**Kick-off: robot vacuum and mop with a cleaning station**

Our customer supplies floor-care appliances to a large household-goods manufacturer, which sells them under its own name. It wants a battery robot that vacuums and mops, with a station that charges and empties it, refills its water, and washes the mop with steam and dries it. Owners should touch the dirt about once a week. We plan for 100,000 sets a year.

The robot must turn in a 410 mm passage, pass under furniture 110 mm off the floor, and weigh no more than 5.5 kg. It needs:
- a suction fan rated at 5,000 Pa or more
- 40 minutes' running at full suction
- a dust bin of at least 0.2 litres

It has to cross floor strips 5 mm high. Over carpet, no wet cloth may hang lower than 6 mm above the floor. Expect hair, grit and spilt water.

The station may take 500 mm of wall, 570 mm of depth with everything that sticks out, and 610 mm of height. Robot and station together may weigh 21 kg. It holds at least 2 litres of dust, and 3 litres each of clean and dirty water, which the owner carries to the sink with one hand. It runs on 230 V, draws at most 1,200 W, takes the customer's cord set with an IEC C13 connector, and must pass IEC 60335.

This sells as a premium product, but the manufacturer reopens the price every year. Unit cost matters a great deal and must be able to fall without a redesign; money spent once is easier to defend than money in every set.

We have our own moulding, press and assembly shops, a toolroom and a board line. Regular suppliers cover castings, machining, springs, rubber, textiles, extrusions, plating, motors, batteries and electronics.

## Design

**What has to lie under what**

The 410 mm passage settles the robot's plan. A square body 359 mm wide has a diagonal of 508 mm and would jam as it turns, so the body is round: 359 wide and 364 long.

For mopping I weigh a fixed flat cloth against two spinning pads. A flat cloth needs a scrubbing mechanism in the station. Spinning pads scrub themselves on a ribbed plate, with motors that the robot carries anyway. The pads are 125 mm across on axes 126 mm apart, which leaves 1 mm between them. They go at the tail, so that the wheels don't track over the wet floor.

The robot therefore backs into the station. Nose first, its pads would stop out on the open ramp, away from the steam and the drains. Tail first, they sit over a wash tray inside the bay, close to the refill nozzle and charging contacts. Tray, sumps and dust channel need height below the robot, so the ramp climbs from 2 to 26 mm at 6 degrees.

Two tanks beside the 390 mm bay would make the station 390 + 2 x 141 = 672 mm wide. I stack instead: bay at the bottom, pumps, steam generator and vacuum motor in a tub above it, and two tanks with the bag's box between them on top. That comes to 444 wide and 547 high.

**Driving, and getting home**

Each wheel hangs on a sprung arm that doubles as its gear case. The arm lets the tyre drop 25 mm, and its spring gives about 15 N at the tyre. Three 4:1 spur stages make 64:1. The bought motor's 5,200 rpm becomes 81 rpm, or 0.3 m/s on a 70 mm tyre. Its 8 mN m becomes 0.008 x 64 x 0.8 = 0.41 N m, so the pair pushes with 23 N. The ramp asks for 47 N x sin 6° = 5 N, and grip at spring load alone is about 2 x 15 x 0.5 = 15 N. The last mesh carries 0.41 / 0.0168 = 24 N on acetal teeth 4 mm wide. A 688 ball bearing and a steel pin carry the axle.

Two 4 mm fins on the station's base enter 4.5 mm slots under the robot, which flare toward the tail. The fins centre it, stop it and carry it, while the tyres press into pockets and hold it there.

With wet pads lifted and the tank full, weight lies behind the axle. Two steel blocks of 0.21 kg each, 116 mm ahead of it, give about 0.5 N m to keep the caster down. They are sawn bar: moulded plastic would need several times the room.

**Pads that spin, and rise over carpet**

The pads could stay behind in the station for carpets, but then one run can't do both kinds of floor. I lift each pad with its whole gear case. An M3 screw on a small gear motor pulls about 2π x 10 N mm / 0.5 mm x 0.2 = 25 N, against some 4 N of weight, and covers 10 mm in two seconds. Its lead angle is 3.4 degrees, so it holds without current. The case slides on a steel mast in two bronze bushes, 25 mm from middle to middle. The screw stands only 13 mm from the mast, so the case doesn't jam.

The floor pushes each pad up 2 mm against moulded spring arms, with about 6 N. Friction then asks for 6 x 0.6 x 0.045 = 0.16 N m. The 5 mN m motor gives 0.25 N m through 64:1, at 170 rpm.

The main roller needs speed more than torque: 10:1 from 11,000 rpm gives 1,100 rpm and 0.085 N m. Roller, drive and guard float together on trunnions, and a 45 degree nose lifts them over edges. All these trains share one cluster gear, used nine times, and one motor pinion, used five times. That puts the highest volumes on two small tools.

**Air, water and 1,200 W**

The robot's fan is bought, rated 6,000 Pa at 40 W. Fan, mops, roller, wheels and electronics together draw about 70 W, so I take eight 18650 cells: 14.4 V x 5 Ah = 72 Wh. They lie flat in two stacks 38 mm high, with the board above them.

The station sucks the bin out through a port in the belly, a channel in the base and a 32 mm riser into a 2.5 litre bag. At 0.2 bar the lid of the bag's box bears 0.02 x 122 x 238 = 580 N, so box and lid are glass-filled polypropylene, and the lid has cross ribs every 30 mm.

The vacuum motor takes 1,000 W and the steam generator 1,100 W. The control board switches on only one at a time. The 24 V supply gives 72 W and takes about 83 W, which beside the steam generator would make 1,183 W by rating. A heater may run a few per cent over its rating, and at 3% over, the sum would be 1,100 x 1.03 + 83 = 1,216 W. So the control board must also hold back the dryer and the robot's charging while the steam generator is on, which makes both take a little longer. That rule isn't in the model yet. Three pumps, the valve and the electronics are left, some 24 W, for which the supply takes about 30 W. The worst case by rating is then 1,130 W.

Vacuum motor and steam generator are earthed, and a hood keeps drips off the control board and the supply. The board's four mains plugs share a pin order, and a swap could leave the steam generator heating without its relay. Each plug therefore needs coding ribs of its own, to fit only its own socket, at the price of more connector types. They are still to be drawn.

**Making it at 100,000 a year**

Steel shells 1 mm thick would weigh about 5.5 kg against 2.4 kg for 3 mm of plastic, and would put the set over 21 kg. Moulding also gives bosses, ribs and snaps in the same shot, and its cost sits in tools that are paid for once. It asks for even walls, ribs thinner than the walls behind them, and 0.6 degrees of draft.

The materials follow the duty:
- PP and PP-GF30 where there is warm water
- flame-retardant PC-ABS and PBT round the mains parts
- PC-ABS for most of the robot's outer skin, ABS for its chassis
- PA6-GF30 for gear cases, acetal or nylon for gears

Foam gaskets and pads are die cut. Motors, pumps, heaters, sensors, bearings and the battery are bought as tested units.

**Building and servicing**

Wheel modules, mop drives and the brush deck are built aside, then fitted to the chassis, the brush deck from below. The main board follows, with its plugs along the edges. The leads of lidar and touch keys have loops, so that they plug in while the top deck is held 60 mm above its seat. The bottom cover then traps the brush deck's trunnions. In the station, hoses and leads to the tank well are joined through an opening in the frame's back before the rear shell goes on.

The owner lifts out the bin, pulls the pads and their holders off the magnets and slides one latch to free the roller. Two screws open the battery hatch. Each tank hangs from its cover on four lugs. A full one weighs about 4 kg, so a lug carries 10 N, or about 20 N if an off-centre grip leaves the load to two, on a root of 13 x 3 mm.

**Check against the brief**

- Robot size: met, 359 x 364 x 100 mm: it turns in about 365 of the 410 mm, and passes under 110 mm. Only soft bristles reach further as it turns.
- Mass: met, 4.8 of 5.5 kg for the robot and 18.8 of 21 kg together, with empty tanks.
- Station size: met without the cord, 444 x 510 x 547 mm with ramp and cord bracket, in 500 x 570 x 610 mm. Whether the C13 connector and the bend of its cord stay within the 60 mm of depth that is left is to be tested with the customer's cord set, which may need an angled connector.
- Fan: met by rating, 6,000 Pa against 5,000. Suction at the floor is to be tested.
- Running time: to be tested, about 55 minutes by the sum above with a tenth in reserve.
- Bin: met, about 0.24 litres ahead of the filter, against 0.2.
- Dust and clean water in the station: met, 2.5 and 3.5 litres against 2 and 3.
- Dirty water: to be tested. The tank holds 3.5 litres, but the lower end of its full sensor lies at about 3.0 litres, so the margin depends on where the sensor trips. If that is near its lower end, it must sit higher.
- Touching the dirt about once a week, and standing up to hair, grit and spilt water: to be tested.
- Carrying a tank with one hand: to be tested with owners.
- Charging, emptying, refilling, steam washing and drying: drawn, to be tested.
- Wet cloth over carpet: to be tested. By the sizes it hangs 7 to 8 mm up, since the pads start 2 mm below floor level and the switch may stop the lift a millimetre early, but the tyres sink into a soft pile. If they sink by more than 1 mm, the lift must grow.
- 5 mm strips: to be tested. The 16 mm caster roller needs a push of 2.5 times its load, which has to be worked out against the wheels' grip. The side brush's hub and arms hang 3.2 mm and the lowered mop holders 1.2 mm off the floor, so a strip can strike them: hub and arms must rise, and the mops be lifted first.
- 230 V: met, the rating of supply, vacuum motor and steam generator.
- 1,200 W: to be tested once the control board has the rule above; without it, 1,216 W would be a miss. With dryer and charging held back, the ratings add up to 1,130 W, and a heater may run a few per cent over its rating. At 3% over, the sum is 1,100 x 1.03 + 30 = 1,163 W.
- C13 cord set: met, with a C14 inlet at the back.
- IEC 60335: to be tested.
- Unit cost: not costed. Whether it can fall without a redesign has to be worked out from quotes.
- 100,000 sets a year: not shown until cavities and cycle times are worked out.

Some weak spots stay open. The pads span 251 mm, so 54 mm along a wall stays unmopped. Charging at 1 A takes about five hours. We must ask the customer about both. The roller deck and chassis have sharp inside corners that need radii, then a drop test.

design.py (build123d, millimetres) builds the pieces and their assembly, and ends with product, the parts list, where each made piece names the folder of its shop programs. Its other words: bodies: what moves as one, the first standing still; joins: how the copies of a body hold; joints: a tree, each at 0 in the pose drawn; stops: copies that meet at the end of a range; couples: gears, screws, belts and cables; followers: pushed along until they touch; springs: their two ends; cables: drawn only; order: each copy with the way it comes from, and how far; show: about six seconds of the product at work; bends: pressed aside as the other moves; yearly: how many are made in a year; spec: the ratings, loads, sizes and flows of such a product; drives: what moves each axis. Part 1 of 5:

FILE: design.py
"""Robot vacuum and mop, docked in its emptying and steam-washing station."""

import math
from functools import cache

from build123d import *


DRAFT = 0.6  # degrees, on moulded walls along the pull; teeth, pin holes, seats and low ribs have none
LEAN = math.tan(math.radians(DRAFT))
SIDES = (1, -1)
CUT = Mode.SUBTRACT
PILOT = {2.2: 1.7, 2.9: 2.3, 3.5: 2.8}  # cored holes for thread-forming screws
CLEAR = {2.2: 2.5, 2.9: 3.3, 3.5: 4}
BOSS = {2.2: 4.8, 2.9: 6.2, 3.5: 7.4}
ALONG_X = Plane.YZ  # sketches in y, z; heights along +x
ALONG_Y = Plane.XZ  # sketches in x, z; heights along -y


# ---------------------------------------------------------------- outlines and features that all pieces use
def polar(r, angle, x=0, y=0):
    return x + r * math.cos(math.radians(angle)), y + r * math.sin(math.radians(angle))


def both(*spots):
    """Each spot, and its mirror image across x = 0."""
    return [(s * x, *rest) for x, *rest in spots for s in SIDES]


def hand(s, spots):
    return [(s * x, y) for x, y in spots]


def poly(points, r=0):
    area = sum(a[0] * b[1] - a[1] * b[0] for a, b in zip(points, [*points[1:], points[0]]))
    face = Face(Wire.make_polygon([(x, y, 0) for x, y in (points if area > 0 else points[::-1])]))
    return face.fillet_2d(r, face.vertices()) if r else face


def rect(x0, x1, y0, y1, r=0):
    return poly([(x0, y0), (x1, y0), (x1, y1), (x0, y1)], r)


def mirrored(half, r=0):
    """An outline that is symmetric about x = 0, from its points on the +x side."""
    return poly([*half, *[(-x, y) for x, y in half[::-1] if x]], r)


def disc(d, x=0, y=0):
    return Face(Wire.make_circle(d / 2, Plane((x, y, 0))))


def hexagon(flats):
    return poly([polar(flats / math.sqrt(3), 30 + 60 * k) for k in range(6)])


def hull(*circles):
    """The outline that a belt takes round circles (x, y, r), given anticlockwise."""
    pairs = list(zip(circles, [*circles[1:], circles[0]]))
    normals = [math.degrees(math.atan2(b[1] - a[1], b[0] - a[0]) - math.acos((a[2] - b[2]) / math.dist(a[:2], b[:2]))) for a, b in pairs]
    edges = []
    for k, (a, b) in enumerate(pairs):
        start, sweep = normals[k - 1], (normals[k] - normals[k - 1]) % 360
        edges.append(Edge.make_three_point_arc(*[polar(a[2], start + sweep * f, *a[:2]) for f in (0, 0.5, 1)]))
        edges.append(Edge.make_line(polar(a[2], normals[k], *a[:2]), polar(b[2], normals[k], *b[:2])))
    return Face(Wire(edges))


def sector(r0, r1, start, end):
    arcs = [Edge.make_three_point_arc(*[polar(r, a) for a in (start, (start + end) / 2, end)]) for r in (r0, r1)]
    return Face(Wire(arcs + [Edge.make_line(polar(r0, a), polar(r1, a)) for a in (start, end)]))


def slot(a, b, width):
    return hull((*a, width / 2), (*b, width / 2))


def prism(face, z0, z1, draft=DRAFT, on=Plane.XY):
    """The outline at height z0, extruded to z1; its sides lean in by the draft (out, if that is negative)."""
    way = math.copysign(1, z1 - z0)
    solid = Solid.extrude(face.moved(Pos(0, 0, z0)), (0, 0, z1 - z0))
    if draft:
        walls = [f for f in solid.faces() if abs(f.normal_at().Z) < 0.01]
        solid = solid.draft(walls, Plane((0, 0, z0), z_dir=(0, 0, way)), draft)
    return solid.moved(on.location)


def plate(face, z0, z1, on=Plane.XY):
    return prism(face, z0, z1, 0, on)


def block(x0, x1, y0, y1, z0, z1):
    return plate(rect(x0, x1, y0, y1), z0, z1)


def post(d, x, y, z0, z1, draft=DRAFT, on=Plane.XY):
    """A round boss or cored hole, d across at z0."""
    at = Plane((x, y, z0), x_dir=(1, 0, 0), z_dir=(0, 0, z1 - z0))
    tip = d / 2 - abs(z1 - z0) * math.tan(math.radians(draft))
    return (Solid.make_cone(d / 2, tip, abs(z1 - z0), at) if draft else Solid.make_cylinder(d / 2, abs(z1 - z0), at)).moved(on.location)


def pin(d, x, y, z0, z1, on=Plane.XY):
    return post(d, x, y, z0, z1, 0, on)


def turned(profile, x=0, y=0, on=Plane.XY):
    """A section of points (r, z), revolved about the upright through x, y."""
    return Solid.revolve(poly(profile).moved(Plane.XZ.location), 360, Axis.Z).moved(on.location * Pos(x, y))


def bore(d, x, y, mouth, end, lead=0.4):
    """A seat for a pin, bush or bearing, with a lead-in chamfer at its mouth."""
    return turned([(0, mouth), (d / 2 + lead, mouth), (d / 2, mouth + math.copysign(lead, end - mouth)), (d / 2, end), (0, end)], x, y)


def rib(a, b, thick, z0, z1, on=Plane.XY):
    """A drafted rib from a to b, thick at its root z0."""
    turn = math.degrees(math.atan2(b[1] - a[1], b[0] - a[0]))
    return prism(rect(0, math.dist(a, b), -thick / 2, thick / 2).moved(Pos(*a) * Rot(0, 0, turn)), z0, z1, on=on)


def other_hand(piece):
    with BuildPart() as p:
        add(piece)
        mirror(about=Plane.YZ, mode=Mode.REPLACE)
    return p.part


# ---------------------------------------------------------------- station: sizes (x across, y from the front face to the back, z up)
WIDTH, DEPTH, HEIGHT = 444, 270, 547
CORNER, WALL, SEAM = 24, 3, 4
INNER_WALL = 3
SHELL_RIBS = (128, 165), (215, 255, 340)  # x of the upright ones, z of the level ones
MID = DEPTH / 2
SHELL_DEEP = MID - SEAM / 2
BAY_W, BAY_H, BAY_R, BAY_BACK = 390, 138, 24, 201
SIDE_WINDOW = (92, 122, 39, 90)  # y0, y1, z0, z1
SLOPE = 6  # of the ramp, degrees
RISE = math.tan(math.radians(SLOPE))
RAMP_Z, RAMP_TIP, RAMP_JOINT = 26, -228, -67  # height under the front face; y of the tip and of the joint with the base
RAMP_W, RAMP_TIP_W, KERB = 370, 344, 4
TRACK, TREAD_PITCH = (86, 136), 9
DOCK_Y = 8  # the robot's centre, on the ramp
LID_SEAM, LID_SKIRT, LID_WALL = 70, 515, 2.5
TROUGH_X, TROUGH_Y, TROUGH_DEEP = 190, (137, 192), 22
GRIP_DEEP, GRIP_LONG, GRIP_LIP = 12, 95, 2.2  # the finger pocket in the trough's front wall
BRACKET_Z, BRACKET_H, BRACKET_NECK, BRACKET_OUT = 188, 107, 67, 12
BRACKET_SCREWS = [(0, BRACKET_Z - 18), (0, BRACKET_Z + 18)]
TONGUE_X, TONGUE_CATCH = 140, -47  # the ramp's snap tongues
BASE_SPRUE = (-40, 100)
REAR_DECK = 47  # the base's shelf behind the bay
TRAY_Y, TRAY_D, TRAY_DEEP = 114.5, 132.6, 9  # wash tray under the pads
TRAY_AIR = (43, 83, 170, 196)  # x0, x1, y0, y1 of the pocket that leads warm air in under each pad
DRAINS, SUMP_D, SUMP_Z = both((63, 64)), 26, 18
JETS, PROBE = both((89, 139)), (63, 112)  # in the tray's floor
TRAY_BOSS_Z, TRAY_HOLE = 22, 8.2  # where jets and probe are pushed in
FIN_X, FIN_Y, FIN_T = 130, (57.2, 77), 4  # in the robot's frame: the fins that enter its docking slots
AIR_DUCT, AIR_DUCT_SCREWS, AIR_DUCT_EAR = (120, 183, 63.5), both((114, 176.5)), 47.5  # half width, y of its front, z of its top
MOUTH, MOUTH_TOP = (12.5, 30, 61), 6.3  # dust mouth, in the robot's frame: half width, y0, y1
MOUTH_LIP, MOUTH_RIM = 1.2, 5  # widths of the lip that grips the gasket, and of the rim under it
RISER, RISER_D, RISER_BORE = (28, 228), 36, 32
DUCT, DUCT_W, SOLE_Z = ((0, 54), RISER), 44, 4
SOLE_SCREWS = both((50, -28), (145, -28)), both((70, 254), (148, 240))  # under the ramp, and behind the bay
FRAME_TOP, WELL_TOP = 385, 514
FRAME_X, FRAME_FRONT, FRAME_BACK, FRAME_CORNER = 214, 13, 257, 52
FRAME_FLOOR = BAY_H + WALL
FRONT_SCREWS = both((120, 355), (120, 235))  # x, z
REAR_SCREWS, REAR_SUNK = both((145, 355), (145, 170)), 3.2  # x, z, and how deep their heads lie
FRAME_SCREWS = both((203.5, 85), (203.5, 185))
WELL_SCREWS = both((192, 36), (192, 234))
INLET = (-95, 175)  # x, z of the mains inlet
VENTS = [(x, 272 + 8 * k) for x in (-70, -30) for k in range(8)]
HOSE_WAYS = [(-50, 2, 216, 248), (52, 104, 224, 248)]  # openings in the frame's floor
DRAIN_WAYS, JET_WAYS = [(62, 236), (-12, 222)], [(92, 236), (-14, 241)]  # holes in the base's shelf
SERVICE = (105, 225, 365)  # half width, z0, z1 of the hand opening in the frame's back
TANK_X, TANK_Z, TANK_TOP, TANK_L = 143.6, 392, 522.5, 244
TANK_W, TANK_RIM, BOX_W, BOX_RIM = 135, 141, 128, 134
TUB_WALL = {TANK_W: 2.5, BOX_W: 3}
TANK_FLOOR, TANK_FEET, TANK_SPRUE, VALVE_STEM = TANK_Z + 3.5, both((56, MID - 90), (56, MID + 90)), (0, MID - 22), 7
LID_H, SEAL_T, LID_SEAT, LID_EAR = 9.5, 1.6, (2.8, 2), 10  # the seat's width and depth; half width of the ear
LEVEL_SENSOR, LEVEL_HOLES = (-120, 70), 30  # under the clean tank
DIVIDER, CLIP_Y = 3.9, (180, 200, 220)  # a divider's root; tank switch, full sensor and bag switch on the right one
SOCKET_COLLAR, LEAD_WAY, BAY_DRAINS = 3.5, (65.7, 200), both((120, 225))
LUGS, LUG, LUG_SLIDE = (-35, 35), (13, 2.8, 3), 16  # a cover slides on over these lugs: their width, reach and height
SNAP_PEG = (6, 4)  # the hole that a small sensor snaps into
VACUUM, VACUUM_D, VACUUM_Z = (0, 110), 105, (268, 379)
HOUSING_SCREWS = [polar(68, a, *VACUUM) for a in (45, 135, 225, 315)]
CONTROL, CONTROL_SIZE = (-100, 90), (150, 90)  # the station's board
SUPPLY, SUPPLY_HOLES = (-95, 175), (95.3, 44.5)
HOOD, HOOD_TOP, HOOD_SCREWS = (-180, -20, 40, 205), 205, [(-15, 47), (-15, 190), (-185, 125)]
BOILER, BOILER_HOLES, RELIEF = (95, 58), (124, 30), (20, 16)  # the last: its relief valve, from its centre
SHIELD, SHIELD_T, SHIELD_PILOT = (140, 62, 60), 1, 6  # the bracket round the steam generator: length, width, height
VALVE, VALVE_HOLES = (110, 106), 44
PUMPS, PUMP_HOLES = [(x, 165) for x in (70, 120, 170)], 44  # refill, wash, drain
MOUNT_Z = FRAME_FLOOR + 9
DRYER, DRYER_HOLES, DRYER_Z = (-85, 228), 96, 56
SPOUTS, BEACON = [(77, 54), (-35, 54)], (0, 78)  # x, z in the bay's back wall: the boiler's relief, the tank bays' drain
RADIUS, TAIL = 179.5, 2.5  # of the robot; its rear half's centre lies TAIL behind the front half's
CONTACT_TURN, CONTACT_Z, REFILL_Z = 18, 42, 62  # on the robot's tail: degrees to each side, heights


def ramp_z(y):
    return RAMP_Z + y * RISE


DOCK = Pos(0, DOCK_Y, ramp_z(DOCK_Y)) * Rot(SLOPE, 0, 0)  # the robot's frame, as docked


def docked(x, y, z):
    return tuple((DOCK * Pos(x, y, z)).position)


def corners(centre, span):
    return [(centre[0] + i * span[0] / 2, centre[1] + j * span[1] / 2) for i in SIDES for j in SIDES]


def around(centre, wide, long, r=0):
    return rect(centre[0] - wide / 2, centre[0] + wide / 2, centre[1] - long / 2, centre[1] + long / 2, r)


def below_ramp(offset=0.0):
    """All that lies under the ramp's plane, moved up by offset."""
    return plate(poly([(-400, -60), (400, -60), (400, ramp_z(400) + offset), (-400, ramp_z(-400) + offset)]), -300, 300, ALONG_X)


def frame_inset(z):
    """How far the inner frame's walls have drawn in at height z."""
    return (FRAME_TOP - z) * LEAN


def inside_shells(inset=0.4):
    return rect(-WIDTH / 2 + 4.4 + inset, WIDTH / 2 - 4.4 - inset, WALL + inset, DEPTH - WALL - inset, CORNER - WALL - inset)


# ---------------------------------------------------------------- station: skin
def shell_skin():
    """Half of the tower's skin: its face lies on y = 0, and it opens toward the seam."""
    with BuildPart() as p:
        for inset, mode in ((0, Mode.ADD), (WALL, CUT)):
            half = WIDTH / 2 - inset
            plan = mirrored([(half - (SHELL_DEEP - inset) * LEAN, inset), (half + 40 * LEAN, SHELL_DEEP + 40)], CORNER - inset)
            add(plate(plan, -1, HEIGHT + 1), mode=mode)
        add(prism(rect(-WIDTH, WIDTH, 0, HEIGHT), -SHELL_DEEP, 1, on=ALONG_Y), mode=Mode.INTERSECT)
        lines = [((x, 150), (x, 375)) for x, in both(*zip(SHELL_RIBS[0]))] + [((-180, z), (180, z)) for z in SHELL_RIBS[1]]
        add([rib(a, b, 1.7, 0.5 - WALL, -11, ALONG_Y) for a, b in lines])
    return p.part


def side_window_hole(side):
    return plate(rect(*SIDE_WINDOW, 5), side * (WIDTH / 2 - 5), side * WIDTH, ALONG_X)


def make_front_shell():
    with BuildPart() as p:
        add(shell_skin())
        add(prism(rect(-BAY_W / 2, BAY_W / 2, -50, BAY_H, BAY_R), 1, -WALL - 1, on=ALONG_Y), mode=CUT)
        add([side_window_hole(s) for s in SIDES], mode=CUT)
        add([post(BOSS[3.5], x, z, 0.5 - WALL, -FRAME_FRONT - frame_inset(z), on=ALONG_Y) for x, z in FRONT_SCREWS])
        add([pin(PILOT[3.5], x, z, -WALL, -20, ALONG_Y) for x, z in FRONT_SCREWS], mode=CUT)
    return p.part


def make_rear_shell():
    """Drawn like the front shell, and turned round when it is placed."""
    with BuildPart() as p:
        add(shell_skin())
        add([post(BOSS[2.9], x, z, 0.5 - WALL, -11, on=ALONG_Y) for x, z in BRACKET_SCREWS])
        add([pin(PILOT[2.9], x, z, 1, -12, ALONG_Y) for x, z in BRACKET_SCREWS], mode=CUT)
        add([post(13, x, z, 0.5 - WALL, -WALL - REAR_SUNK, on=ALONG_Y) for x, z in REAR_SCREWS])
        add([cut for x, z in REAR_SCREWS for cut in (post(7.6, x, z, 0, -REAR_SUNK, on=ALONG_Y), pin(CLEAR[3.5], x, z, 1, -8, ALONG_Y))], mode=CUT)
        openings = [around((-x, z), 34, 4, 1.5) for x, z in VENTS] + [around((-INLET[0], INLET[1]), 38, 41, 3)]
        add([prism(o, 1, -4, on=ALONG_Y) for o in openings], mode=CUT)
    return p.part


def make_side_window():
    """Its flange lies on z = 0, against the inside of the shell."""
    y0, y1, z0, z1 = SIDE_WINDOW
    with BuildPart() as p:
        add(plate(around((0, 0), y1 - y0 + 8, z1 - z0 + 8, 7), -1.2, 0))
        add(plate(around((0, 0), y1 - y0 - 0.3, z1 - z0 - 0.3, 4.85), 0, 2))
        add(plate(around((0, 0), y1 - y0 - 4, z1 - z0 - 4, 3), -2, 0.2), mode=CUT)
    return p.part


def make_cord_bracket():
    """z points away from the rear shell."""
    with BuildPart() as p:
        add(prism(around((0, 0), 44, BRACKET_NECK, 12), BRACKET_OUT - 2, 0))
        add(plate(around((0, 0), 70, BRACKET_H, 20), BRACKET_OUT - 2.8, BRACKET_OUT))
        add(prism(around((0, 0), 39, BRACKET_NECK - 5, 9.5), BRACKET_OUT, 2.5), mode=CUT)
        add([pin(CLEAR[2.9], x, z - BRACKET_Z, -1, 3) for x, z in BRACKET_SCREWS], mode=CUT)
    return p.part


def lid_windows(centre, front, way=1):
    """L-shaped slots: the cover is set down over the lugs and slid home past a detent."""
    y = (-60, WALL + 4) if front else (DEPTH + 60, DEPTH - WALL - 4)
    half, ledge, roof = LUG[0] / 2 + 0.2, TANK_TOP - LUG[2] - 0.1, TANK_TOP + 0.5
    entry = (-LUG_SLIDE - half, half - LUG_SLIDE)
    shape = [(entry[0], LID_SKIRT - 5), (entry[1], LID_SKIRT - 5), (entry[1], ledge), (entry[1] + 1.4, ledge + 0.5), (0.1 - half, ledge), (half, ledge), (half, roof), (entry[0], roof)]
    return [plate(poly([(centre + x + way * u, z) for u, z in shape]), -y[0], -y[1], ALONG_Y) for x in LUGS]


def trough(grow=0.0):
    """The finger trough across the three covers."""
    (y0, y1), floor = TROUGH_Y, HEIGHT - TROUGH_DEEP - grow
    section = poly([(y0 - grow - 0.2, HEIGHT + 10), (y0 - grow + 0.6, floor), (y1 - 20 + grow / 2, floor), (y1 + 9 + grow * 1.3, HEIGHT + 10)], 3 + grow)
    return plate(section, -WIDTH, WIDTH, ALONG_X) & prism(rect(-TROUGH_X - grow, TROUGH_X + grow, 0, DEPTH), HEIGHT, floor - 1, 5)


def grip_section():
    return rect(TROUGH_Y[0] - GRIP_DEEP, TROUGH_Y[0] + 5, HEIGHT - TROUGH_DEEP + 0.3, HEIGHT - GRIP_LIP, 2)


def grip_pocket(mouth, end):
    """It runs in from a cover's side, under the trough's front lip."""
    return prism(grip_section(), mouth, end, on=ALONG_X)


def grip_slide(mouth, end):
    """What its core sweeps as it draws out sideways."""
    return grip_pocket(mouth, end).fuse(plate(grip_section(), mouth, mouth - math.copysign(60, end - mouth), ALONG_X)).clean() - trough()


def grip_wall(mouth, end):
    way = math.copysign(LID_WALL, end - mouth)
    return prism(rect(mouth - way, end + way, TROUGH_Y[0] - GRIP_DEEP - LID_WALL, TROUGH_Y[0] + 4), HEIGHT, HEIGHT - TROUGH_DEEP + 0.3 - GRIP_LIP)


TANK_GRIP = (LID_SEAM, LID_SEAM + GRIP_LONG)
BAG_GRIPS = [(s * LID_SEAM, s * LID_WALL / 2) for s in SIDES]


def lid(x0, x1, centre, grips):
    with BuildPart() as p:
        for inset, mode in ((0, Mode.ADD), (LID_WALL, CUT)):
            plan = (inside_shells(0.25 + inset) & rect(x0 + inset, x1 - inset, 0, DEPTH)).faces()[0]
            room = prism(plan, LID_SKIRT, HEIGHT - inset)
            add(room - trough(inset) - [(grip_wall if inset else grip_pocket)(*g) for g in grips], mode=mode)
        feet = [(centre + x, y) for x in (-15, 15) for y in (WALL + 1.5, DEPTH - WALL - 9.5)]  # they stand on the tank's rim
        add([rib((x, y), (x, y + 8), 1.7, HEIGHT - LID_WALL + 0.5, TANK_TOP) for x, y in feet])
        add(lid_windows(centre, True) + lid_windows(centre, False), mode=CUT)
        end = WALL + 0.25 + LID_WALL  # on the side of a seam, the skirt ends above the rim that it slides over
        add([prism(rect(x - 4, x + 4, end, DEPTH - end), LID_SKIRT, TANK_TOP + 0.2) for x in (x0, x1) if abs(x) < TANK_X], mode=CUT)
    return p.part


@cache
def make_right_tank_cover():
    return lid(LID_SEAM + 0.2, WIDTH, TANK_X, [TANK_GRIP])


def make_left_tank_cover():
    return other_hand(make_right_tank_cover())


def make_bag_cover():
    return lid(0.2 - LID_SEAM, LID_SEAM - 0.2, 0, BAG_GRIPS)


def kerbs(start, end, lower=0):
    """The raised edges of ramp and base, which fade out toward the tip."""
    def section(y, s):
        along = min(1, (y - RAMP_TIP) / (RAMP_JOINT - RAMP_TIP))
        edge, high = (RAMP_TIP_W + (RAMP_W - RAMP_TIP_W) * along) / 2, 1 + (KERB - 1) * along
        return Wire.make_polygon([(s * x, y, ramp_z(y) + z - lower) for x, z in ((edge - 24, -0.3), (edge + 3, -0.3), (edge + 3, high), (edge - 3, high))])
    return [Solid.make_loft([section(start, s), section(end, s)], ruled=True) for s in SIDES]


def treads(start, end):
    """Stepped grooves that give the tyres grip."""
    a, d = TRACK
    b, c = a + 16, a + 22
    grooves = []
    for k in range(int((end - start) // TREAD_PITCH)):
        y = start + k * TREAD_PITCH
        line = [(a, y), (b, y), (c, y + 3), (d, y + 3)]
        grooves += [poly([(s * x, v) for x, v in line] + [(s * x, v + 5.5) for x, v in line[::-1]]) for s in SIDES]
    grooves += [rect(s * (a - 3), s * (a - 2), start, end) for s in SIDES]  # the line along a track's inner edge
    return [plate(g, 0, 50) - below_ramp(-0.8) for g in grooves]


def make_ramp():
    half, tip, joint = RAMP_W / 2, RAMP_TIP_W / 2, RAMP_JOINT - 0.2
    with BuildPart() as p:
        for inset in (0, 2.5):
            plan = mirrored([(tip - inset, RAMP_TIP + inset), (half - inset, joint - inset)])
            plan = plan.fillet_2d(CORNER - inset, plan.vertices().group_by(Axis.Y)[0])
            if not inset:
                add(prism(plan, 0, 30) & below_ramp().fuse(*kerbs(RAMP_TIP - 1, RAMP_JOINT)))
            else:
                add(prism(plan, -0.01, 30) & below_ramp(-2.8).fuse(*kerbs(RAMP_TIP - 1, RAMP_JOINT, 2.8)) & block(-300, 300, RAMP_TIP + 16, 0, -1, 40), mode=CUT)
        ribs = [rib((x, RAMP_TIP + 14), (x, joint - 1), 1.7, 19, 0) for x, in both((20,), (60,), (100,), (122,), (155,))]
        add([r & below_ramp(-2) for r in ribs])
        add(treads(RAMP_TIP + 8, joint - 2), mode=CUT)
        marks = [rect(-48, 48, -186, -184), rect(-48, -46, -184, -140), rect(46, 48, -184, -140), rect(-70, 70, RAMP_TIP - 4, RAMP_TIP + 9, 3)]
        add([plate(m, 0, 40) - below_ramp(-0.6) for m in marks], mode=CUT)
        tongue = [(-1, joint - 1), (1, joint - 1), (1, TONGUE_CATCH + 0.2), (1.8, TONGUE_CATCH + 0.2), (0.4, TONGUE_CATCH + 6), (-1, TONGUE_CATCH + 6)]
        add([prism(poly([(s * (TONGUE_X + x), y) for x, y in tongue]), 0, 8) for s in SIDES])
    return p.part


# ---------------------------------------------------------------- station: base, frame and what they carry
def lobes(d, y, bridge=30):
    """Two circles under the mop axes, joined at their waist."""
    return disc(d, MOP[0], y).fuse(disc(d, -MOP[0], y), rect(-20, 20, y - bridge, y + bridge)).clean().faces()[0]


NOZZLE_AT = docked(0, 182, REFILL_Z)
PLUNGER_AT = docked(*polar(RADIUS + 3.1, 90 - CONTACT_TURN, 0, TAIL), CONTACT_Z)  # centre of a sprung contact's round tip
CONTACT_X = PLUNGER_AT[0]


def back_wall_holes():
    round_holes = [(12, 0, NOZZLE_AT[2]), (10, *BEACON)] + [(8, *at) for at in SPOUTS] + [(12, s * CONTACT_X, PLUNGER_AT[2]) for s in SIDES]
    return [pin(d, x, z, 3 - BAY_BACK, -400, ALONG_Y) for d, x, z in round_holes] + [plate(around((DRYER[0], DRYER_Z), 60, 10, 2), 3 - BAY_BACK, -400, ALONG_Y)]


def tray_plan(grow=0.0):
    x0, x1, y0, y1 = TRAY_AIR
    pockets = [rect(s * (x0 - grow), s * (x1 + grow), y0, y1 + grow, 3 + grow) for s in SIDES]
    return lobes(TRAY_D + 2 * grow, TRAY_Y, 30 + grow).fuse(*pockets).clean().faces()[0]


def wheel_pockets(grow=0.0):
    """The docked robot's tyres drop into these."""
    r, x0, x1 = WHEEL_D / 2 + 0.05 + grow, WHEEL_X[0] - 1 - grow / 2, WHEEL_X[1] + 1 + grow / 2
    section = [(0, x0 - 3), (r - 6, x0 - 3), (r, x0), (r, x1), (r - 6, x1 + 3), (0, x1 + 3)]
    return [turned([(u, s * x) for u, x in section], *swung(0, AXLE_Z), ALONG_X).moved(DOCK) for s in SIDES]


def fins():
    """They centre the robot as it backs in, stop it, and carry it while its wheels hang in their pockets."""
    nose, tail = docked(0, FIN_Y[0], SKID_Z)[1] - 0.1, docked(0, FIN_Y[1], SKID_Z)[1]
    top = RECESS - 0.05
    side = plate(poly([(40, -2), (100, -2), (100, top), (FIN_Y[0] + 7, top), (40, top - 8)]), -200, 200, ALONG_X).moved(DOCK)
    return [prism(slot((x, nose + FIN_T / 2), (x, tail), FIN_T), 30, 60) & side for x, in both((FIN_X,))]


def make_base():
    half, t, front, back = BAY_W / 2, INNER_WALL, 4.2, DEPTH - 4.2
    inner, outer, fin = half - 0.2, WIDTH / 2 - 5.2, half + 4.1
    tower = [(inner, front), (fin, front), (fin, CORNER), (outer, CORNER), (outer, DEPTH - CORNER), (fin, DEPTH - CORNER), (fin, back), (inner, back)]
    hollow = [(inner + t, CORNER + t), (outer - t, CORNER + t), (outer - t, DEPTH - CORNER - t), (inner + t, DEPTH - CORNER - t)]
    mouth_x, mouth_y = MOUTH[0], [docked(0, y, MOUTH_TOP)[1] for y in MOUTH[1:]]
    shelf = block(-300, 300, -100, 300, -1, REAR_DECK)
    with BuildPart() as p:
        plan = mirrored([(RAMP_W / 2, RAMP_JOINT), (RAMP_W / 2, front), (half + 2, front), (half + 2, back)])
        add(prism(plan, 0, 60) & below_ramp().fuse(*kerbs(RAMP_JOINT - 1, front + 2)) & shelf)
        add([prism(poly([(s * x, y) for x, y in tower]), 0, BAY_H) for s in SIDES])
        plan = mirrored([(RAMP_W / 2 - t, RAMP_JOINT + t), (RAMP_W / 2 - t, front + t), (half - 0.1, front + t), (half - 0.1, back - t)])
        add(prism(plan, 0, 60) & below_ramp(-t).fuse(*kerbs(RAMP_JOINT - 1, front - t, t)) & shelf.moved(Pos(0, 0, -t)), mode=CUT)
        add([prism(poly([(s * x, y) for x, y in hollow]), 0, BAY_H - t) for s in SIDES], mode=CUT)
        add(rib((-half - 2.5, BAY_BACK), (half + 2.5, BAY_BACK), 3.8, REAR_DECK - 1, BAY_H))
        # under the deck: ribs, the dust channel, catches for the ramp, and a foot that takes the sprue
        under = [rib((x, RAMP_JOINT + 1), (x, back - 1), 2.3, 45, SOLE_Z) for x, in both((105,), (125,), (160,))]
        under += [prism(slot(*DUCT, DUCT_W + 5), 45, SOLE_Z) - prism(slot(*DUCT, DUCT_W), SOLE_Z, 46), post(6.5, *BASE_SPRUE, 45, 0)]
        under += [post(BOSS[2.9], *at, 25, SOLE_Z + 2) for at in SOLE_SCREWS[0]] + [post(11, *at, 45, SOLE_Z + 2) for at in SOLE_SCREWS[1]]
        under += [prism(rect(s * (TONGUE_X + 0.9), s * (TONGUE_X + 7), TONGUE_CATCH - 2.5, TONGUE_CATCH + 0.2), 22, 0) for s in SIDES]
        add([u & below_ramp(-2) for u in under])
        add([post(PILOT[2.9] + 0.1, *at, SOLE_Z + 2, 16) for at in SOLE_SCREWS[0] + SOLE_SCREWS[1]] + [post(7, *at, REAR_DECK, 16) for at in SOLE_SCREWS[1]], mode=CUT)
        add([prism(rect(s * (TONGUE_X - 3), s * (TONGUE_X + 2.2), RAMP_JOINT - 1, RAMP_JOINT + 4), 0, 8.3) for s in SIDES], mode=CUT)
        # wash tray, with its sumps and the bosses of jets and probe
        add((prism(tray_plan(t), 60, 10) - below_ramp(-TRAY_DEEP - t)) & below_ramp(-1))
        bosses = [post(SUMP_D + 2 * t, *at, 30, SUMP_Z - t) for at in DRAINS] + [post(13, *at, 35, TRAY_BOSS_Z) for at in JETS + [PROBE]]
        add([b & below_ramp(-1) for b in bosses + wheel_pockets(t) + [post(BOSS[2.9], *at, 45, AIR_DUCT_EAR - 13) for at in AIR_DUCT_SCREWS]] + fins())
        add([prism(tray_plan(), 60, 10) - below_ramp(-TRAY_DEEP)] + [post(SUMP_D, *at, 30, SUMP_Z) for at in DRAINS] + wheel_pockets(), mode=CUT)
        add([post(TRAY_HOLE, *at, 35, TRAY_BOSS_Z) for at in JETS + [PROBE]] + [post(PILOT[2.9] + 0.1, *at, 46, AIR_DUCT_EAR - 11) for at in AIR_DUCT_SCREWS], mode=CUT)
        # dust mouth and the socket of the riser
        for grow, top in ((MOUTH_RIM, MOUTH_TOP), (MOUTH_LIP + 0.3, MOUTH_TOP + 1.2)):
            rim = prism(rect(-mouth_x - grow, mouth_x + grow, mouth_y[0] - grow, mouth_y[1] + grow, 2 + grow), 23, 45)
            add((rim - below_ramp(-1)) & below_ramp(top / math.cos(math.radians(SLOPE))))
            if grow == MOUTH_RIM:  # its rear corners stand on the tray's floor
                add([rim & post(TRAY_D + 2, x, TRAY_Y, 36, 10) for x, in both(MOP[:1])])
        add(prism(rect(-mouth_x, mouth_x, *mouth_y, 2), 45, 12), mode=CUT)
        add(post(RISER_D + 5, *RISER, REAR_DECK - 1, REAR_DECK + 10))
        add([post(RISER_D + 0.6, *RISER, REAR_DECK + 10, REAR_DECK), pin(RISER_BORE, *RISER, REAR_DECK - t - 1, REAR_DECK)], mode=CUT)
        dryer_screws = [(DRYER[0] + s * DRYER_HOLES / 2, DRYER[1]) for s in SIDES]
        add([post(BOSS[3.5], *at, BAY_H - 1, BAY_H - 13) for at in FRAME_SCREWS] + [post(BOSS[2.9], *at, REAR_DECK - 1, REAR_DECK - 9) for at in dryer_screws])
        add([post(PILOT[3.5] + 0.15, *at, BAY_H, BAY_H - 14) for at in FRAME_SCREWS] + [pin(PILOT[2.9], *at, 30, 50) for at in dryer_screws], mode=CUT)
        add([pin(TRAY_HOLE, *at, SUMP_Z - t, SUMP_Z) for at in DRAINS] + [pin(16, *at, 40, 50) for at in DRAIN_WAYS + JET_WAYS], mode=CUT)
        add(treads(RAMP_JOINT + 2, 0) + back_wall_holes(), mode=CUT)
    return p.part


def make_dryer_duct():
    """A cover along the foot of the back wall: it leads the dryer's air, and what the two spouts give off, down into both pockets of the tray."""
    half, front, top = AIR_DUCT
    with BuildPart() as p:
        add([prism(rect(-half, half, front, BAY_BACK + 10, 4), 43, top)] + [prism(slot((x, y), (x, front + 1), 8.4), 43, AIR_DUCT_EAR) for x, y in AIR_DUCT_SCREWS])
        add(prism(rect(2 - half, half - 2, front + 2, BAY_BACK + 12, 2), 43, top - 2), mode=CUT)
        add(prism(rect(-WIDTH, WIDTH, 0, BAY_BACK - 1.9), 43, top + 1), mode=Mode.INTERSECT)
        add([below_ramp()] + [pin(CLEAR[2.9], *at, 40, AIR_DUCT_EAR) for at in AIR_DUCT_SCREWS], mode=CUT)
    return p.part


def make_sole_plate():
    """It closes the base from below, and is the floor of the dust channel."""
    screws, narrow, wide, step = SOLE_SCREWS[0] + SOLE_SCREWS[1], RAMP_W / 2 - INNER_WALL - 0.5, BAY_W / 2 - 0.8, 8
    with BuildPart() as p:
        add(plate(mirrored([(narrow, -38), (narrow, step), (wide, step), (wide, DEPTH - step)], 2), SOLE_Z - INNER_WALL, SOLE_Z))
        add([post(10, *at, SOLE_Z, SOLE_Z + 2) for at in screws] + [plate(slot(*DUCT, DUCT_W - 0.3) - slot(*DUCT, DUCT_W - 4.3), SOLE_Z, SOLE_Z + 2)])
        add([post(6.6, *at, SOLE_Z - INNER_WALL, SOLE_Z) for at in screws] + [pin(CLEAR[2.9], *at, 0, SOLE_Z + 2) for at in screws] + [pin(6, *BASE_SPRUE, 0, SOLE_Z)], mode=CUT)
    return p.part


def make_riser():
    with BuildPart() as p:
        Cylinder(RISER_D / 2, FRAME_TOP - REAR_DECK, align=(Align.CENTER, Align.CENTER, Align.MIN))
        Hole(RISER_BORE / 2)
    return p.part


def gasket(outer, inner, thick):
    """A flat soft ring, drawn in its free size; a foam seal is squeezed by a quarter to three eighths."""
    with BuildPart() as p:
        extrude(outer - inner, thick, dir=(0, 0, 1))
    return p.part


def make_mouth_gasket():
    x, y0, y1 = MOUTH
    return gasket(*[rect(-x - grow, x + grow, y0 - grow, y1 + grow, 2 + grow) for grow in (MOUTH_RIM, MOUTH_LIP)], 3)


def make_wash_plate():
    """In the robot's frame: its ribs scrub the pads, and a jet stands up through each half."""
    floor = -TRAY_DEEP * math.cos(math.radians(SLOPE))
    spots = lambda r, turn, first=0, step=60: both(*[polar(r, a + turn, *MOP) for a in range(first, 360, step)])
    jets = [(DOCK.inverse() * Pos(x, y, ramp_z(y) - TRAY_DEEP + 3)).position for x, y in JETS]
    with BuildPart() as p:
        add(prism(lobes(126, MOP[1], 27), floor + 2, floor + 4))
        add([rib(a, b, 2, floor + 3.5, 0) for a, b in zip(spots(19, 0), spots(58, 15))])
        add([post(3, *at, floor + 3.5, -0.5) for at in spots(30, 35, 60) + spots(50, 35)])
        add([pin(3.5, *at, floor, floor + 2) for at in spots(50, 55, step=120)])
        add([pin(5, *at, floor, 0) for at in spots(40, 38, 60)] + [pin(20, *at, floor, 0) for at in both(MOP)] + [pin(11, at.X, at.Y, floor, 0) for at in jets], mode=CUT)
    return p.part


def frame_plan(inset):
    x, c = FRAME_X - inset, FRAME_CORNER - inset * 0.586
    y0, y1 = FRAME_FRONT + inset, FRAME_BACK - inset
    return mirrored([(x - c, y0), (x, y0 + c), (x, y1 - c), (x - c, y1)], 12 - inset)


def frame_front_holes():
    return [pin(CLEAR[3.5], x, z, 50, -20, ALONG_Y) for x, z in FRONT_SCREWS]


def frame_rear_holes():
    holes = [disc(12, x, z) for x, z in FRONT_SCREWS] + [rect(-SERVICE[0], *SERVICE, 12), around(INLET, 27.5, 31, 1)]
    return [plate(h, -250, -320, ALONG_Y) for h in holes] + [post(PILOT[3.5] - 0.2, x, z, -250, -320, -DRAFT, ALONG_Y) for x, z in REAR_SCREWS]


def pump_screws():
    return [(x, y + s * PUMP_HOLES / 2) for x, y in PUMPS for s in SIDES]


def valve_screws():
    return [(VALVE[0] + s * VALVE_HOLES / 2, VALVE[1]) for s in SIDES]


def control_screws():
    return corners(CONTROL, [v - 10 for v in CONTROL_SIZE])


def make_inner_frame():
    """A tub that holds the machinery."""
    mounts = control_screws() + corners(SUPPLY, SUPPLY_HOLES) + corners(BOILER, BOILER_HOLES) + pump_screws() + valve_screws() + HOOD_SCREWS
    with BuildPart() as p:
        add(prism(frame_plan(0), FRAME_TOP, BAY_H))
        add(plate(inside_shells(), FRAME_TOP - INNER_WALL, FRAME_TOP))
        add(prism(frame_plan(INNER_WALL), FRAME_TOP, FRAME_FLOOR), mode=CUT)
        add([post(BOSS[3.5], *at, FRAME_TOP - 1, FRAME_TOP - 13) for at in WELL_SCREWS] + [post(BOSS[2.9], *at, FRAME_FLOOR - 1, MOUNT_Z) for at in mounts])
        add([post(BOSS[3.5], x, z, 1 + frame_inset(z) - FRAME_BACK, WALL + REAR_SUNK - DEPTH, on=ALONG_Y) for x, z in REAR_SCREWS])
        add([rib((-FRAME_X + 4, y), (FRAME_X - 4, y), 2, FRAME_FLOOR - 1, MOUNT_Z - 4) for y in (95, 175)] + [rib((x, 17), (x, DEPTH - 17), 2, FRAME_FLOOR - 1, MOUNT_Z - 4) for x in (-100, -25, 145)])
        add([post(PILOT[3.5] + 0.15, *at, FRAME_TOP, FRAME_TOP - 14) for at in WELL_SCREWS] + [post(PILOT[2.9] + 0.1, *at, MOUNT_Z, FRAME_FLOOR - 0.5) for at in mounts], mode=CUT)
        ways = [(CLEAR[3.5], at) for at in FRAME_SCREWS] + [(RISER_D + 0.6, RISER)]
        add([pin(d, *at, BAY_H, FRAME_FLOOR) for d, at in ways] + [plate(rect(*way, 10), BAY_H, FRAME_FLOOR) for way in HOSE_WAYS] + frame_front_holes() + frame_rear_holes(), mode=CUT)
    return p.part


WELL_FLOOR = FRAME_TOP + WALL
WELL_SPRUE = (-20, 190)
AIR_WAYS = [(RISER_BORE, RISER), (50, VACUUM)]
LEVEL_SCREWS = [(LEVEL_SENSOR[0], LEVEL_SENSOR[1] + s * LEVEL_HOLES / 2) for s in SIDES]
PEDESTAL = TANK_FLOOR - 0.3


def well_plan(inset):
    return around((0, MID), WIDTH - 14 - 2 * inset, DEPTH - 12 - 2 * inset, 19 - inset)


def grille(z0, z1):
    """Slots over the emptying fan, too narrow for a finger."""
    rows = [6.5 * k for k in range(-3, 4)]
    return [plate(around((VACUUM[0], VACUUM[1] + y), 2 * math.sqrt(24.5**2 - (abs(y) + 1) ** 2), 4.5, 2), z0, z1) for y in rows]


def make_tank_well():
    """The tanks' bays are closed basins, which drain through their spouts."""
    with BuildPart() as p:
        add(prism(well_plan(0), WELL_TOP, FRAME_TOP))
        add(plate(inside_shells(), WELL_TOP - INNER_WALL, WELL_TOP))
        add(prism(well_plan(INNER_WALL), WELL_TOP, WELL_FLOOR), mode=CUT)
        add([rib((x, 50), (x, DEPTH - 50), 2, WELL_FLOOR - 1, TANK_Z) for x, in both((52,), (95,), (190,))])
        add([rib((s * LID_SEAM, 7.6), (s * LID_SEAM, DEPTH - 7.6), DIVIDER, WELL_FLOOR - 1, WELL_TOP) for s in SIDES])
        add([rib((s * (LID_SEAM - 7), y), (s * (LID_SEAM + 7), y), 2, WELL_FLOOR - 1, TANK_Z + 20) for s in SIDES for y in (40, DEPTH - 40)])
        add([rib((x, y), (x, y + 5.4), 2, WELL_FLOOR - 1, TANK_Z + 20) for x, in both((30,), (115,), (170,)) for y in (8.5, DEPTH - 13.9)])
        add([post(RISER_D + 5, *RISER, FRAME_TOP + 1, FRAME_TOP - 10), post(6.5, *WELL_SPRUE, FRAME_TOP + 1, FRAME_TOP - 10)])
        add(post(RISER_D + 0.6, *RISER, FRAME_TOP - 10, FRAME_TOP), mode=CUT)
        add([pin(d + 4.3, *at, WELL_FLOOR, WELL_FLOOR + 2) for d, at in AIR_WAYS])  # collars that grip the gaskets
        add([post(RISER_BORE, *RISER, FRAME_TOP, WELL_FLOOR + 2), post(AIR_WAYS[1][0], *VACUUM, WELL_FLOOR + 2, WELL_FLOOR)] + grille(FRAME_TOP, WELL_FLOOR), mode=CUT)
        # raised collars round the sockets, the sensors' leads and the screws; the level sensor's blind pedestal; the drain spouts
        collar = WELL_FLOOR + SOCKET_COLLAR
        add([post(23, *at, WELL_FLOOR, collar) for at in both((TANK_X, MID))] + [prism(around(LEAD_WAY, 7.4, 18, 2), WELL_FLOOR, collar)] + [post(BOSS[3.5] + 2, *at, WELL_FLOOR, collar) for at in WELL_SCREWS])
        add([prism(around(LEVEL_SENSOR, 26, 18, 3), WELL_FLOOR, PEDESTAL)] + [post(BOSS[2.9], *at, WELL_FLOOR, PEDESTAL) for at in LEVEL_SCREWS] + [post(5.8, *at, FRAME_TOP, FRAME_TOP - 10) for at in BAY_DRAINS])
        add([prism(around(LEVEL_SENSOR, 21, 13, 1), FRAME_TOP, PEDESTAL - 2.5), prism(around(LEAD_WAY, 3.4, 14, 1), FRAME_TOP, collar)] + [pin(PILOT[2.9], *at, FRAME_TOP, PEDESTAL - 2) for at in LEVEL_SCREWS], mode=CUT)
        add([post(16.1, *at, FRAME_TOP, collar) for at in both((TANK_X, MID))] + [post(3.2, *at, WELL_FLOOR, FRAME_TOP - 10) for at in BAY_DRAINS], mode=CUT)
        add([pin(8, s * TANK_X, TANK_SPRUE[1], WELL_FLOOR - 0.5, WELL_FLOOR) for s in SIDES], mode=CUT)  # room for the stub of a tank's sprue
        add([pin(CLEAR[3.5], *at, FRAME_TOP, collar) for at in WELL_SCREWS] + [pin(CLEAR[2.9], *at, FRAME_TOP, WELL_FLOOR) for at in HOUSING_SCREWS], mode=CUT)
    return p.part


def mouth_plan(wide, inset):
    """The mouth of a tank or of the bag's box, drawn in by inset."""
    inset += TUB_WALL[wide]
    return around((0, MID), wide - 2 * inset, TANK_L - 2 * inset, 18 - inset)


RIM_REACH = MID - WALL - 0.25 - LID_WALL - 0.4

def tub(wide, rim, floor):
    """A tank or the bag's box, centred on x = 0. Its rim has a seat for the lid, notches for the lid's ears, and lugs for its cover."""
    with BuildPart() as p:
        add(prism(mouth_plan(wide, -TUB_WALL[wide]), TANK_TOP, floor))
        add(prism(around((0, MID), rim, 2 * RIM_REACH, 20), TANK_TOP, TANK_TOP - LID_SEAT[1] - 2.5))
        add([plate(around((x, MID + s * RIM_REACH), LUG[0], 2 * LUG[1], 0.8), TANK_TOP - LUG[2], TANK_TOP) for x in LUGS for s in SIDES])
        add([prism(mouth_plan(wide, 0), TANK_TOP, floor + TUB_WALL[wide]), plate(mouth_plan(wide, -LID_SEAT[0]), TANK_TOP - LID_SEAT[1], TANK_TOP)], mode=CUT)
        notch = lambda s, y: rect(-LID_EAR - 2, LID_EAR + 2, MID + s * y, MID + s * DEPTH)
        add([cut for s in SIDES for cut in (plate(notch(s, TANK_L / 2 - 5), TANK_TOP - LID_SEAT[1], TANK_TOP), plate(notch(s, TANK_L / 2 + 0.5), TANK_TOP - 6, TANK_TOP))], mode=CUT)
    return p.part


def make_water_tank():
    """It holds 3.5 litres, and stands on four feet, which keep its valve off the table."""
    with BuildPart() as p:
        add(tub(TANK_W, TANK_RIM, TANK_FLOOR))
        add([post(11, *at, TANK_FLOOR, WELL_FLOOR) - post(7.6, *at, WELL_FLOOR, TANK_FLOOR) for at in TANK_FEET] + [post(4.6, *TANK_SPRUE, TANK_FLOOR, WELL_FLOOR)])
        add(pin(12, 0, MID, TANK_FLOOR, TANK_FLOOR + 3), mode=CUT)
    return p.part


def make_bag_box():
    with BuildPart() as p:
        add(tub(BOX_W, BOX_RIM, TANK_Z))
        add(post(RISER_D + 0.6, *RISER, TANK_Z + 1, TANK_Z + 30))
        add([rib((x, 40), (x, 200), 1.8, TANK_Z + 2, TANK_Z + 12) for x in (-35, 35)])
        add([post(RISER_BORE, *RISER, TANK_Z, TANK_Z + 30)] + grille(TANK_Z, TANK_Z + TUB_WALL[BOX_W]), mode=CUT)
    return p.part


def plug_lid(wide, vent=0, ribs=()):
    """A tray that plugs a mouth. Its flange lies on the seat, and a thumb lifts it by an ear at either end."""
    floor, seat = TANK_TOP - LID_H, TANK_TOP - LID_SEAT[1]
    reach = wide / 2 - TUB_WALL[wide] - SEAL_T - 1.5
    with BuildPart() as p:
        add(prism(mouth_plan(wide, SEAL_T), TANK_TOP, floor))
        add([plate(outline, seat, TANK_TOP) for outline in (mouth_plan(wide, 0.5 - LID_SEAT[0]), around((0, MID), 2 * LID_EAR, 2 * RIM_REACH - 1, 3))])
        add(prism(mouth_plan(wide, SEAL_T + 2.5), TANK_TOP, floor + 2.5), mode=CUT)
        add([rib((0, 19), (0, DEPTH - 19), 2, floor + 2, TANK_TOP)] + [rib((-reach, MID + y), (reach, MID + y), 2, floor + 2, TANK_TOP) for y in ribs])
        if vent:
            add(pin(vent, 30, MID, floor, floor + 3), mode=CUT)
    return p.part


def plug_seal(wide):
    """A band with a bead, drawn in its free size: lid and mouth squeeze the bead by a fifth."""
    with BuildPart() as p:
        add([plate(mouth_plan(wide, 0.6), TANK_TOP - 8, TANK_TOP - 2), plate(mouth_plan(wide, -0.3), TANK_TOP - 5.6, TANK_TOP - 4.4)])
        add(plate(mouth_plan(wide, SEAL_T + 0.15), TANK_TOP - 8, TANK_TOP), mode=CUT)
    return p.part


def make_tank_lid():
    return plug_lid(TANK_W, vent=3)


def make_bag_lid():
    return plug_lid(BOX_W, ribs=range(-90, 91, 30))  # the ribs bear the suction


def make_tank_seal():
    return plug_seal(TANK_W)


def make_bag_seal():
    return plug_seal(BOX_W)


def make_inlet_gasket():
    return gasket(disc(RISER_BORE + 16), disc(RISER_BORE + 3), 5.5)


def make_suction_gasket():
    return gasket(disc(68), disc(53), 5.5)


HOUSING_STEP, HOUSING_FLOOR = VACUUM_Z[0] - 6, 245.5


def make_motor_housing():
    with BuildPart() as p:
        add([post(126, *VACUUM, FRAME_TOP, HOUSING_STEP - 2.5), post(100, *VACUUM, HOUSING_STEP, HOUSING_FLOOR - 2.5), pin(146, *VACUUM, FRAME_TOP - 2.5, FRAME_TOP)])
        add([post(BOSS[2.9], *at, FRAME_TOP - 1, FRAME_TOP - 9) for at in HOUSING_SCREWS])
        add([post(121, *VACUUM, FRAME_TOP, HOUSING_STEP), post(95, *VACUUM, HOUSING_STEP, HOUSING_FLOOR)], mode=CUT)
        add([pin(PILOT[2.9], *at, FRAME_TOP - 10, FRAME_TOP) for at in HOUSING_SCREWS], mode=CUT)
        add([pin(18, *at, HOUSING_FLOOR - 3, HOUSING_FLOOR) for at in [VACUUM] + [polar(32, a, *VACUUM) for a in range(0, 360, 45)]], mode=CUT)
    return p.part


def make_motor_mount():
    """Drawn in its free size: the well's floor squeezes its face by an eighth."""
    with BuildPart() as p:
        add(turned([(44, 0), (59.1, 0), (59.1, 14), (VACUUM_D / 2, 14), (VACUUM_D / 2, 6.8), (44, 6.8)]))
    return p.part


def make_exhaust_filter():
    return gasket(disc(97), disc(10), 10)


def make_hood():
    """It keeps drips off the mains parts."""
    x0, x1, y0, y1 = HOOD
    with BuildPart() as p:
        add(prism(rect(x0, x1, y0, y1, 6), MOUNT_Z, HOOD_TOP))
        add([plate(slot((x, y), (min(max(x, x0 + 4), x1 - 4), y), 8.4), MOUNT_Z, MOUNT_Z + 2.5) for x, y in HOOD_SCREWS])
        add(prism(rect(x0 + 2.5, x1 - 2.5, y0 + 2.5, y1 - 2.5, 3.5), MOUNT_Z, HOOD_TOP - 2.5), mode=CUT)
        windows = rect(x1 - 5, x1 + 5, y0 + 17, y0 + 84), rect(x0 + 45, x0 + 105, y1 - 5, y1 + 5)
        add([prism(w, MOUNT_Z, HOOD_TOP - 9) for w in windows] + [pin(CLEAR[2.9], *at, MOUNT_Z, MOUNT_Z + 3) for at in HOOD_SCREWS], mode=CUT)
    return p.part


def make_heat_shield():
    long, wide, high = SHIELD
    with BuildPart() as p:
        add(plate(rect(-wide / 2, wide / 2, 0, 2 * high, 2 * SHIELD_T), -long / 2, long / 2, ALONG_X))
        add(plate(rect(SHIELD_T - wide / 2, wide / 2 - SHIELD_T, SHIELD_T, 3 * high, SHIELD_T), -long, long, ALONG_X), mode=CUT)
        split(bisect_by=Plane.XY.offset(high), keep=Keep.BOTTOM)
        add([pin(CLEAR[2.9], *at, 0, SHIELD_T) for at in corners((0, 0), BOILER_HOLES)] + [pin(SHIELD_PILOT, 0, 0, 0, SHIELD_T)], mode=CUT)
    return p.part


def bare_board(size, holes, notch=None):
    with BuildPart() as p:
        with BuildSketch():
            RectangleRounded(*size, 3)
            with Locations(*holes):
                Circle(1.6, mode=CUT)
            if notch:
                add(notch, mode=CUT)
        extrude(amount=1.6)
    return p.part


def make_control_board():
    return bare_board(CONTROL_SIZE, [(x - CONTROL[0], y - CONTROL[1]) for x, y in control_screws()])


# ---------------------------------------------------------------- robot: sizes (its own frame: on the floor under its centre, y toward the tail, its right side at -x)
SKIN, SKIN_Z, SKIN_TOP, TOP, TURRET_TOP = 2.2, 21.7, 81, 82, 100
BELLY, RECESS = 12, 19.8  # underside of the bottom cover, and of its recess over the mops
SKID_Z = BELLY - 0.6
FLOOR, FLOOR_TOP, DECK, DECK_TOP = 22, 24.2, 77.5, 79.7
CHASSIS_R, PANEL_R, PANEL_SEAM = 172, 170.5, -46
PANEL_GAP = 0.7  # between the panels and the deck's dark rim
BUMP, BUMPER_END = 4, -3
OVAL_Y, OVAL, CAP, LIDAR_Y = -47.5, (55, 84), (46, 74), -33
CAP_POSTS, CAP_PEG = both((14.2, -19.5), (17, -70.5)), 2.8
CAP_HOLE = CAP_PEG + 0.4  # the cap seats on the posts' shoulders, and glue fills the play round the pegs
FRONT_WINDOW, EYE, EYE_Z = 72, (46, 12), 52
SLOT_WINDOW, WALL_WINDOW = (41.5, 50, 57, 68), (-72.5, 29, 32, 68)  # degrees from straight ahead, width, z0, z1
WHEEL_D, WHEEL_X, ARM_X, AXLE_Z = 70, (108, 126), 128, 35
PIVOT, DROP = (-50, 21), 28  # y, z of a wheel arm's pin; degrees that it swings down
SAG = 4  # degrees that the arms hang down in the station's pockets
CASTER_Y, CASTER_D, CASTER_TRAIL, CASTER_ROLLER = -133, 47, 12, (16, 23)
ROLLER, ROLLER_D, ROLLER_CORE, ROLLER_HALF, WAIST, ROLLER_HEX = (-23, 17.5), 36, 22, 79, 4, 6
GUARD_X, GUARD_Y, GUARD_Z, MOUTH_X = 102, (-46.6, 20), 2, 83
GUARD_STEP, BRUSH_BAY = (95, 10), -47.5  # the guard's half width behind this y; front edge of the opening that the brush deck floats in
HINGE, SWING, TRUNNION = (15, 16.6), (-3, 12), (5, 95.7, 100.5)  # the deck's axis, y and z; degrees that its nose rises; diameter, x0, x1
TOE_X, TOE = 85, [(-50.5, BELLY + 2), (-43.5, BELLY + 2), (-43.5, BELLY + 4.5), (-50.5, BELLY + 4.5)]  # the deck's two stops, as they lie on the bottom cover
BRUSH, BRUSH_R = (-109, -117), 65
MOP, PAD_D, PAD_T, MOP_HUB, MOP_HEX, LIFT = (63, 107), 125, 5, 30, 14, 10
PAD_Z, TAPE_T, PAD_RING = 4, 1, 41  # the holder's face, its hook tape, and the pad's bound centre; the floor lifts the pad's face by 2, against the holder's sprung arms
HATCH, HATCH_SCREWS = (77, -104, -51.5), both((62, -110.5))
HATCH_TONGUE = (69, 76)  # x0, x1
CLIFFS = [(48.5, -151, 18), (-48.5, -151, -18), (154.5, -57, 69), (-154.5, -57, -69)]  # x, y, turn
CARPET = (81, -125)
COVER_SCREWS, RECESS_SCREWS, CUP_Z = both((62, -133), (49, 36), (158, 19)), both((62, 155)), BELLY + 2.6
STRIP_SCREWS = [polar(174.3, a) for a in (-6, -36, -74, -106, -144, -174)]
PORT, PORT_Z, PORT_SCREWS = (10, 36, 58), 9.5, both((20, 28))  # emptying port: half width, y0, y1
FLAP_RIVETS = [(0, 46), (0, 53)]
DRIPS, OVERFLOW_DRIP = both((46, 86)), (-58, 132)
FUNNEL, TAIL_EYE, TAIL_EYE_Z = [(0, 80), (2.3, 89), (9, 98), (30, 110)], (40, 10), 33  # how a docking slot's outer edge flares, and at which y; the rear wall's window
BATTERY, BATTERY_Y = (148, 38, 38), -77  # two stacks of four 18650 cells, with the contacts and the protection board in a bay of 14 between them
BOARD, BOARD_SIZE, BOARD_Z = (0, -93.5), (176, 66), 59
BATTERY_SOCKET, SOCKET_SIZE = (0, -66), (14, 7)  # in the well's roof: the pack plugs in as it goes in, and the lead rises through a notch in the board
BLADES, BLADE, BLADE_L = (-5, 0, 5), (0.8, 5), 6  # plus, thermistor and minus
WELL_ROOF = BELLY + 2 + BATTERY[2] + 1.5
WEIGHTS, WEIGHT, WEIGHT_THREAD = both((50, -116.5)), (38.1, 25, 28.6), 8  # sawn from bar of 1 1/2 by 1 1/8 inch
WEIGHT_Z = FLOOR_TOP + 3  # clear of the hatch screws' tips
BOARD_SCREWS = both((83, -66), (77, -108))
DECK_SCREWS, TOWER_Z = both((40, -136), (162, -8), (60, 143)), 32
WALL_SCREWS, WALL_TAB_Z = both((165, 34), (135, 105), (96, 140)), 30
HOUSING_X, HOUSING_Y, HOUSING_TOP = (105, 150.5), (-85.5, 41), 74  # a wheel's housing
HOUSING_EARS = [(128, -90.5), (116, 46), (155.5, -25)]
GEAR_CASE_X, GEAR_CASE_SCREWS = 89, [polar(20.2, a) for a in (22, 115)]  # the screws: y, z from the roller's axis
BIN_X, BIN_Y, BIN_Z = 70, (15, 70), (26.5, 75)  # 0.25 litres
INTAKE, SCREEN = (28, 41.2, 61.6), (54, 34, 66)  # the bin's inlet and outlet: half width, z0, z1
THROAT, THROAT_END, THROAT_SLOPE = (24.6, 44.3, 56.4), 14.4, 7  # bore of the deck's spout, y of its end, and the slope of its outside
COLLAR_Y, COLLAR_Z, COLLAR_POST = 9, 34.5, 35  # where the collar round that spout stands
FAN_Z, FAN_Y, FAN_D, FAN_SCREWS, FAN_LUG = 51, (81, 123), 42, both((32, 112)), 30
CISTERN = (40, 131, 164)  # the robot's water tank, 0.1 litres: half width, y0, y1
FILL_RIB = (45.6, 148, 75.5)  # x, y and top of the rib that carries its sensor
WATER_PUMP, WATER_PUMP_HOLES, WATER_PUMP_Z, SPEAKER = (-88, 31), 34, FLOOR_TOP + 5, (108, -106)
GUIDE, SPRING_Z, SPRING_Y = (73, -146), 29, (-157, -141)  # the bumper's guide posts and springs
BUMP_SWITCH = (26, -160)
PANEL_MAGNETS, LID_MAGNETS, KEYS = both((98, -56), (75, -143)), both((95, -20), (40, 120)), (0, -128)
TOP_MAGNETS, MAGNET_SEAT = LID_MAGNETS + PANEL_MAGNETS, 6.05
MAGNET_BOSS, MAGNET_POCKET, MAGNET_CUP = 8.6, 9.4, 12.4  # a panel's bosses float in the deck's pockets, and its magnets centre it
LIDAR_SCREWS = both((35, -18), (35, -48))
MAST_PLAY, MAST_LEAD, MAST_SLOT = 0.06, 0.8, 0.6  # the deck's sockets: the left one is round, the right one a slot along the line between them


def swung(y, z, angle=SAG, about=PIVOT):
    """Where a point comes to as a wheel's arm swings down, or the brush deck's nose up."""
    return polar(math.dist((y, z), about), math.degrees(math.atan2(z - about[1], y - about[0])) - angle, *about)


def skin_r(z, inset=0.0):
    """Radius of the white wall, which leans out by the draft."""
    return RADIUS - inset - (SKIN_TOP - z) * LEAN


def band(outer, inner, z0, z1, y=0):
    """A ring that follows the white wall, between two insets from its face."""
    return turned([(skin_r(z0, inner), z0), (skin_r(z0, outer), z0), (skin_r(z1, outer), z1), (skin_r(z1, inner), z1)], 0, y)


def shelf(outline, z0, z1, y=0):
    """A ledge on the inside of the white wall, on a thin pad that runs down to the wall's foot."""
    within = band(0.5, 40, SKIN_Z, SKIN_TOP, y)
    return [plate(outline, z0, z1) & within, (plate(outline, SKIN_Z, z1) & within) - post(2 * skin_r(SKIN_Z, SKIN + 0.15), 0, y, SKIN_Z, z1)]


def halves(front, rear):
    """An outline of two half circles: the front one about the centre, the rear one about the tail's centre."""
    return Face(Wire([Edge.make_three_point_arc((-front, 0), (0, -front), (front, 0)), Edge.make_line((front, 0), (rear, TAIL)),
                      Edge.make_three_point_arc((rear, TAIL), (0, TAIL + rear), (-rear, TAIL)), Edge.make_line((-rear, TAIL), (-front, 0))]))


def oval(size, grow=0.0):
    reach = (size[1] - size[0]) / 2
    return slot((0, OVAL_Y - reach), (0, OVAL_Y + reach), size[0] + 2 * grow)


def cliff_slot(x, y, turn, long=26, wide=8):
    return around((0, 0), long, wide, 1).moved(Pos(x, y) * Rot(0, 0, turn))
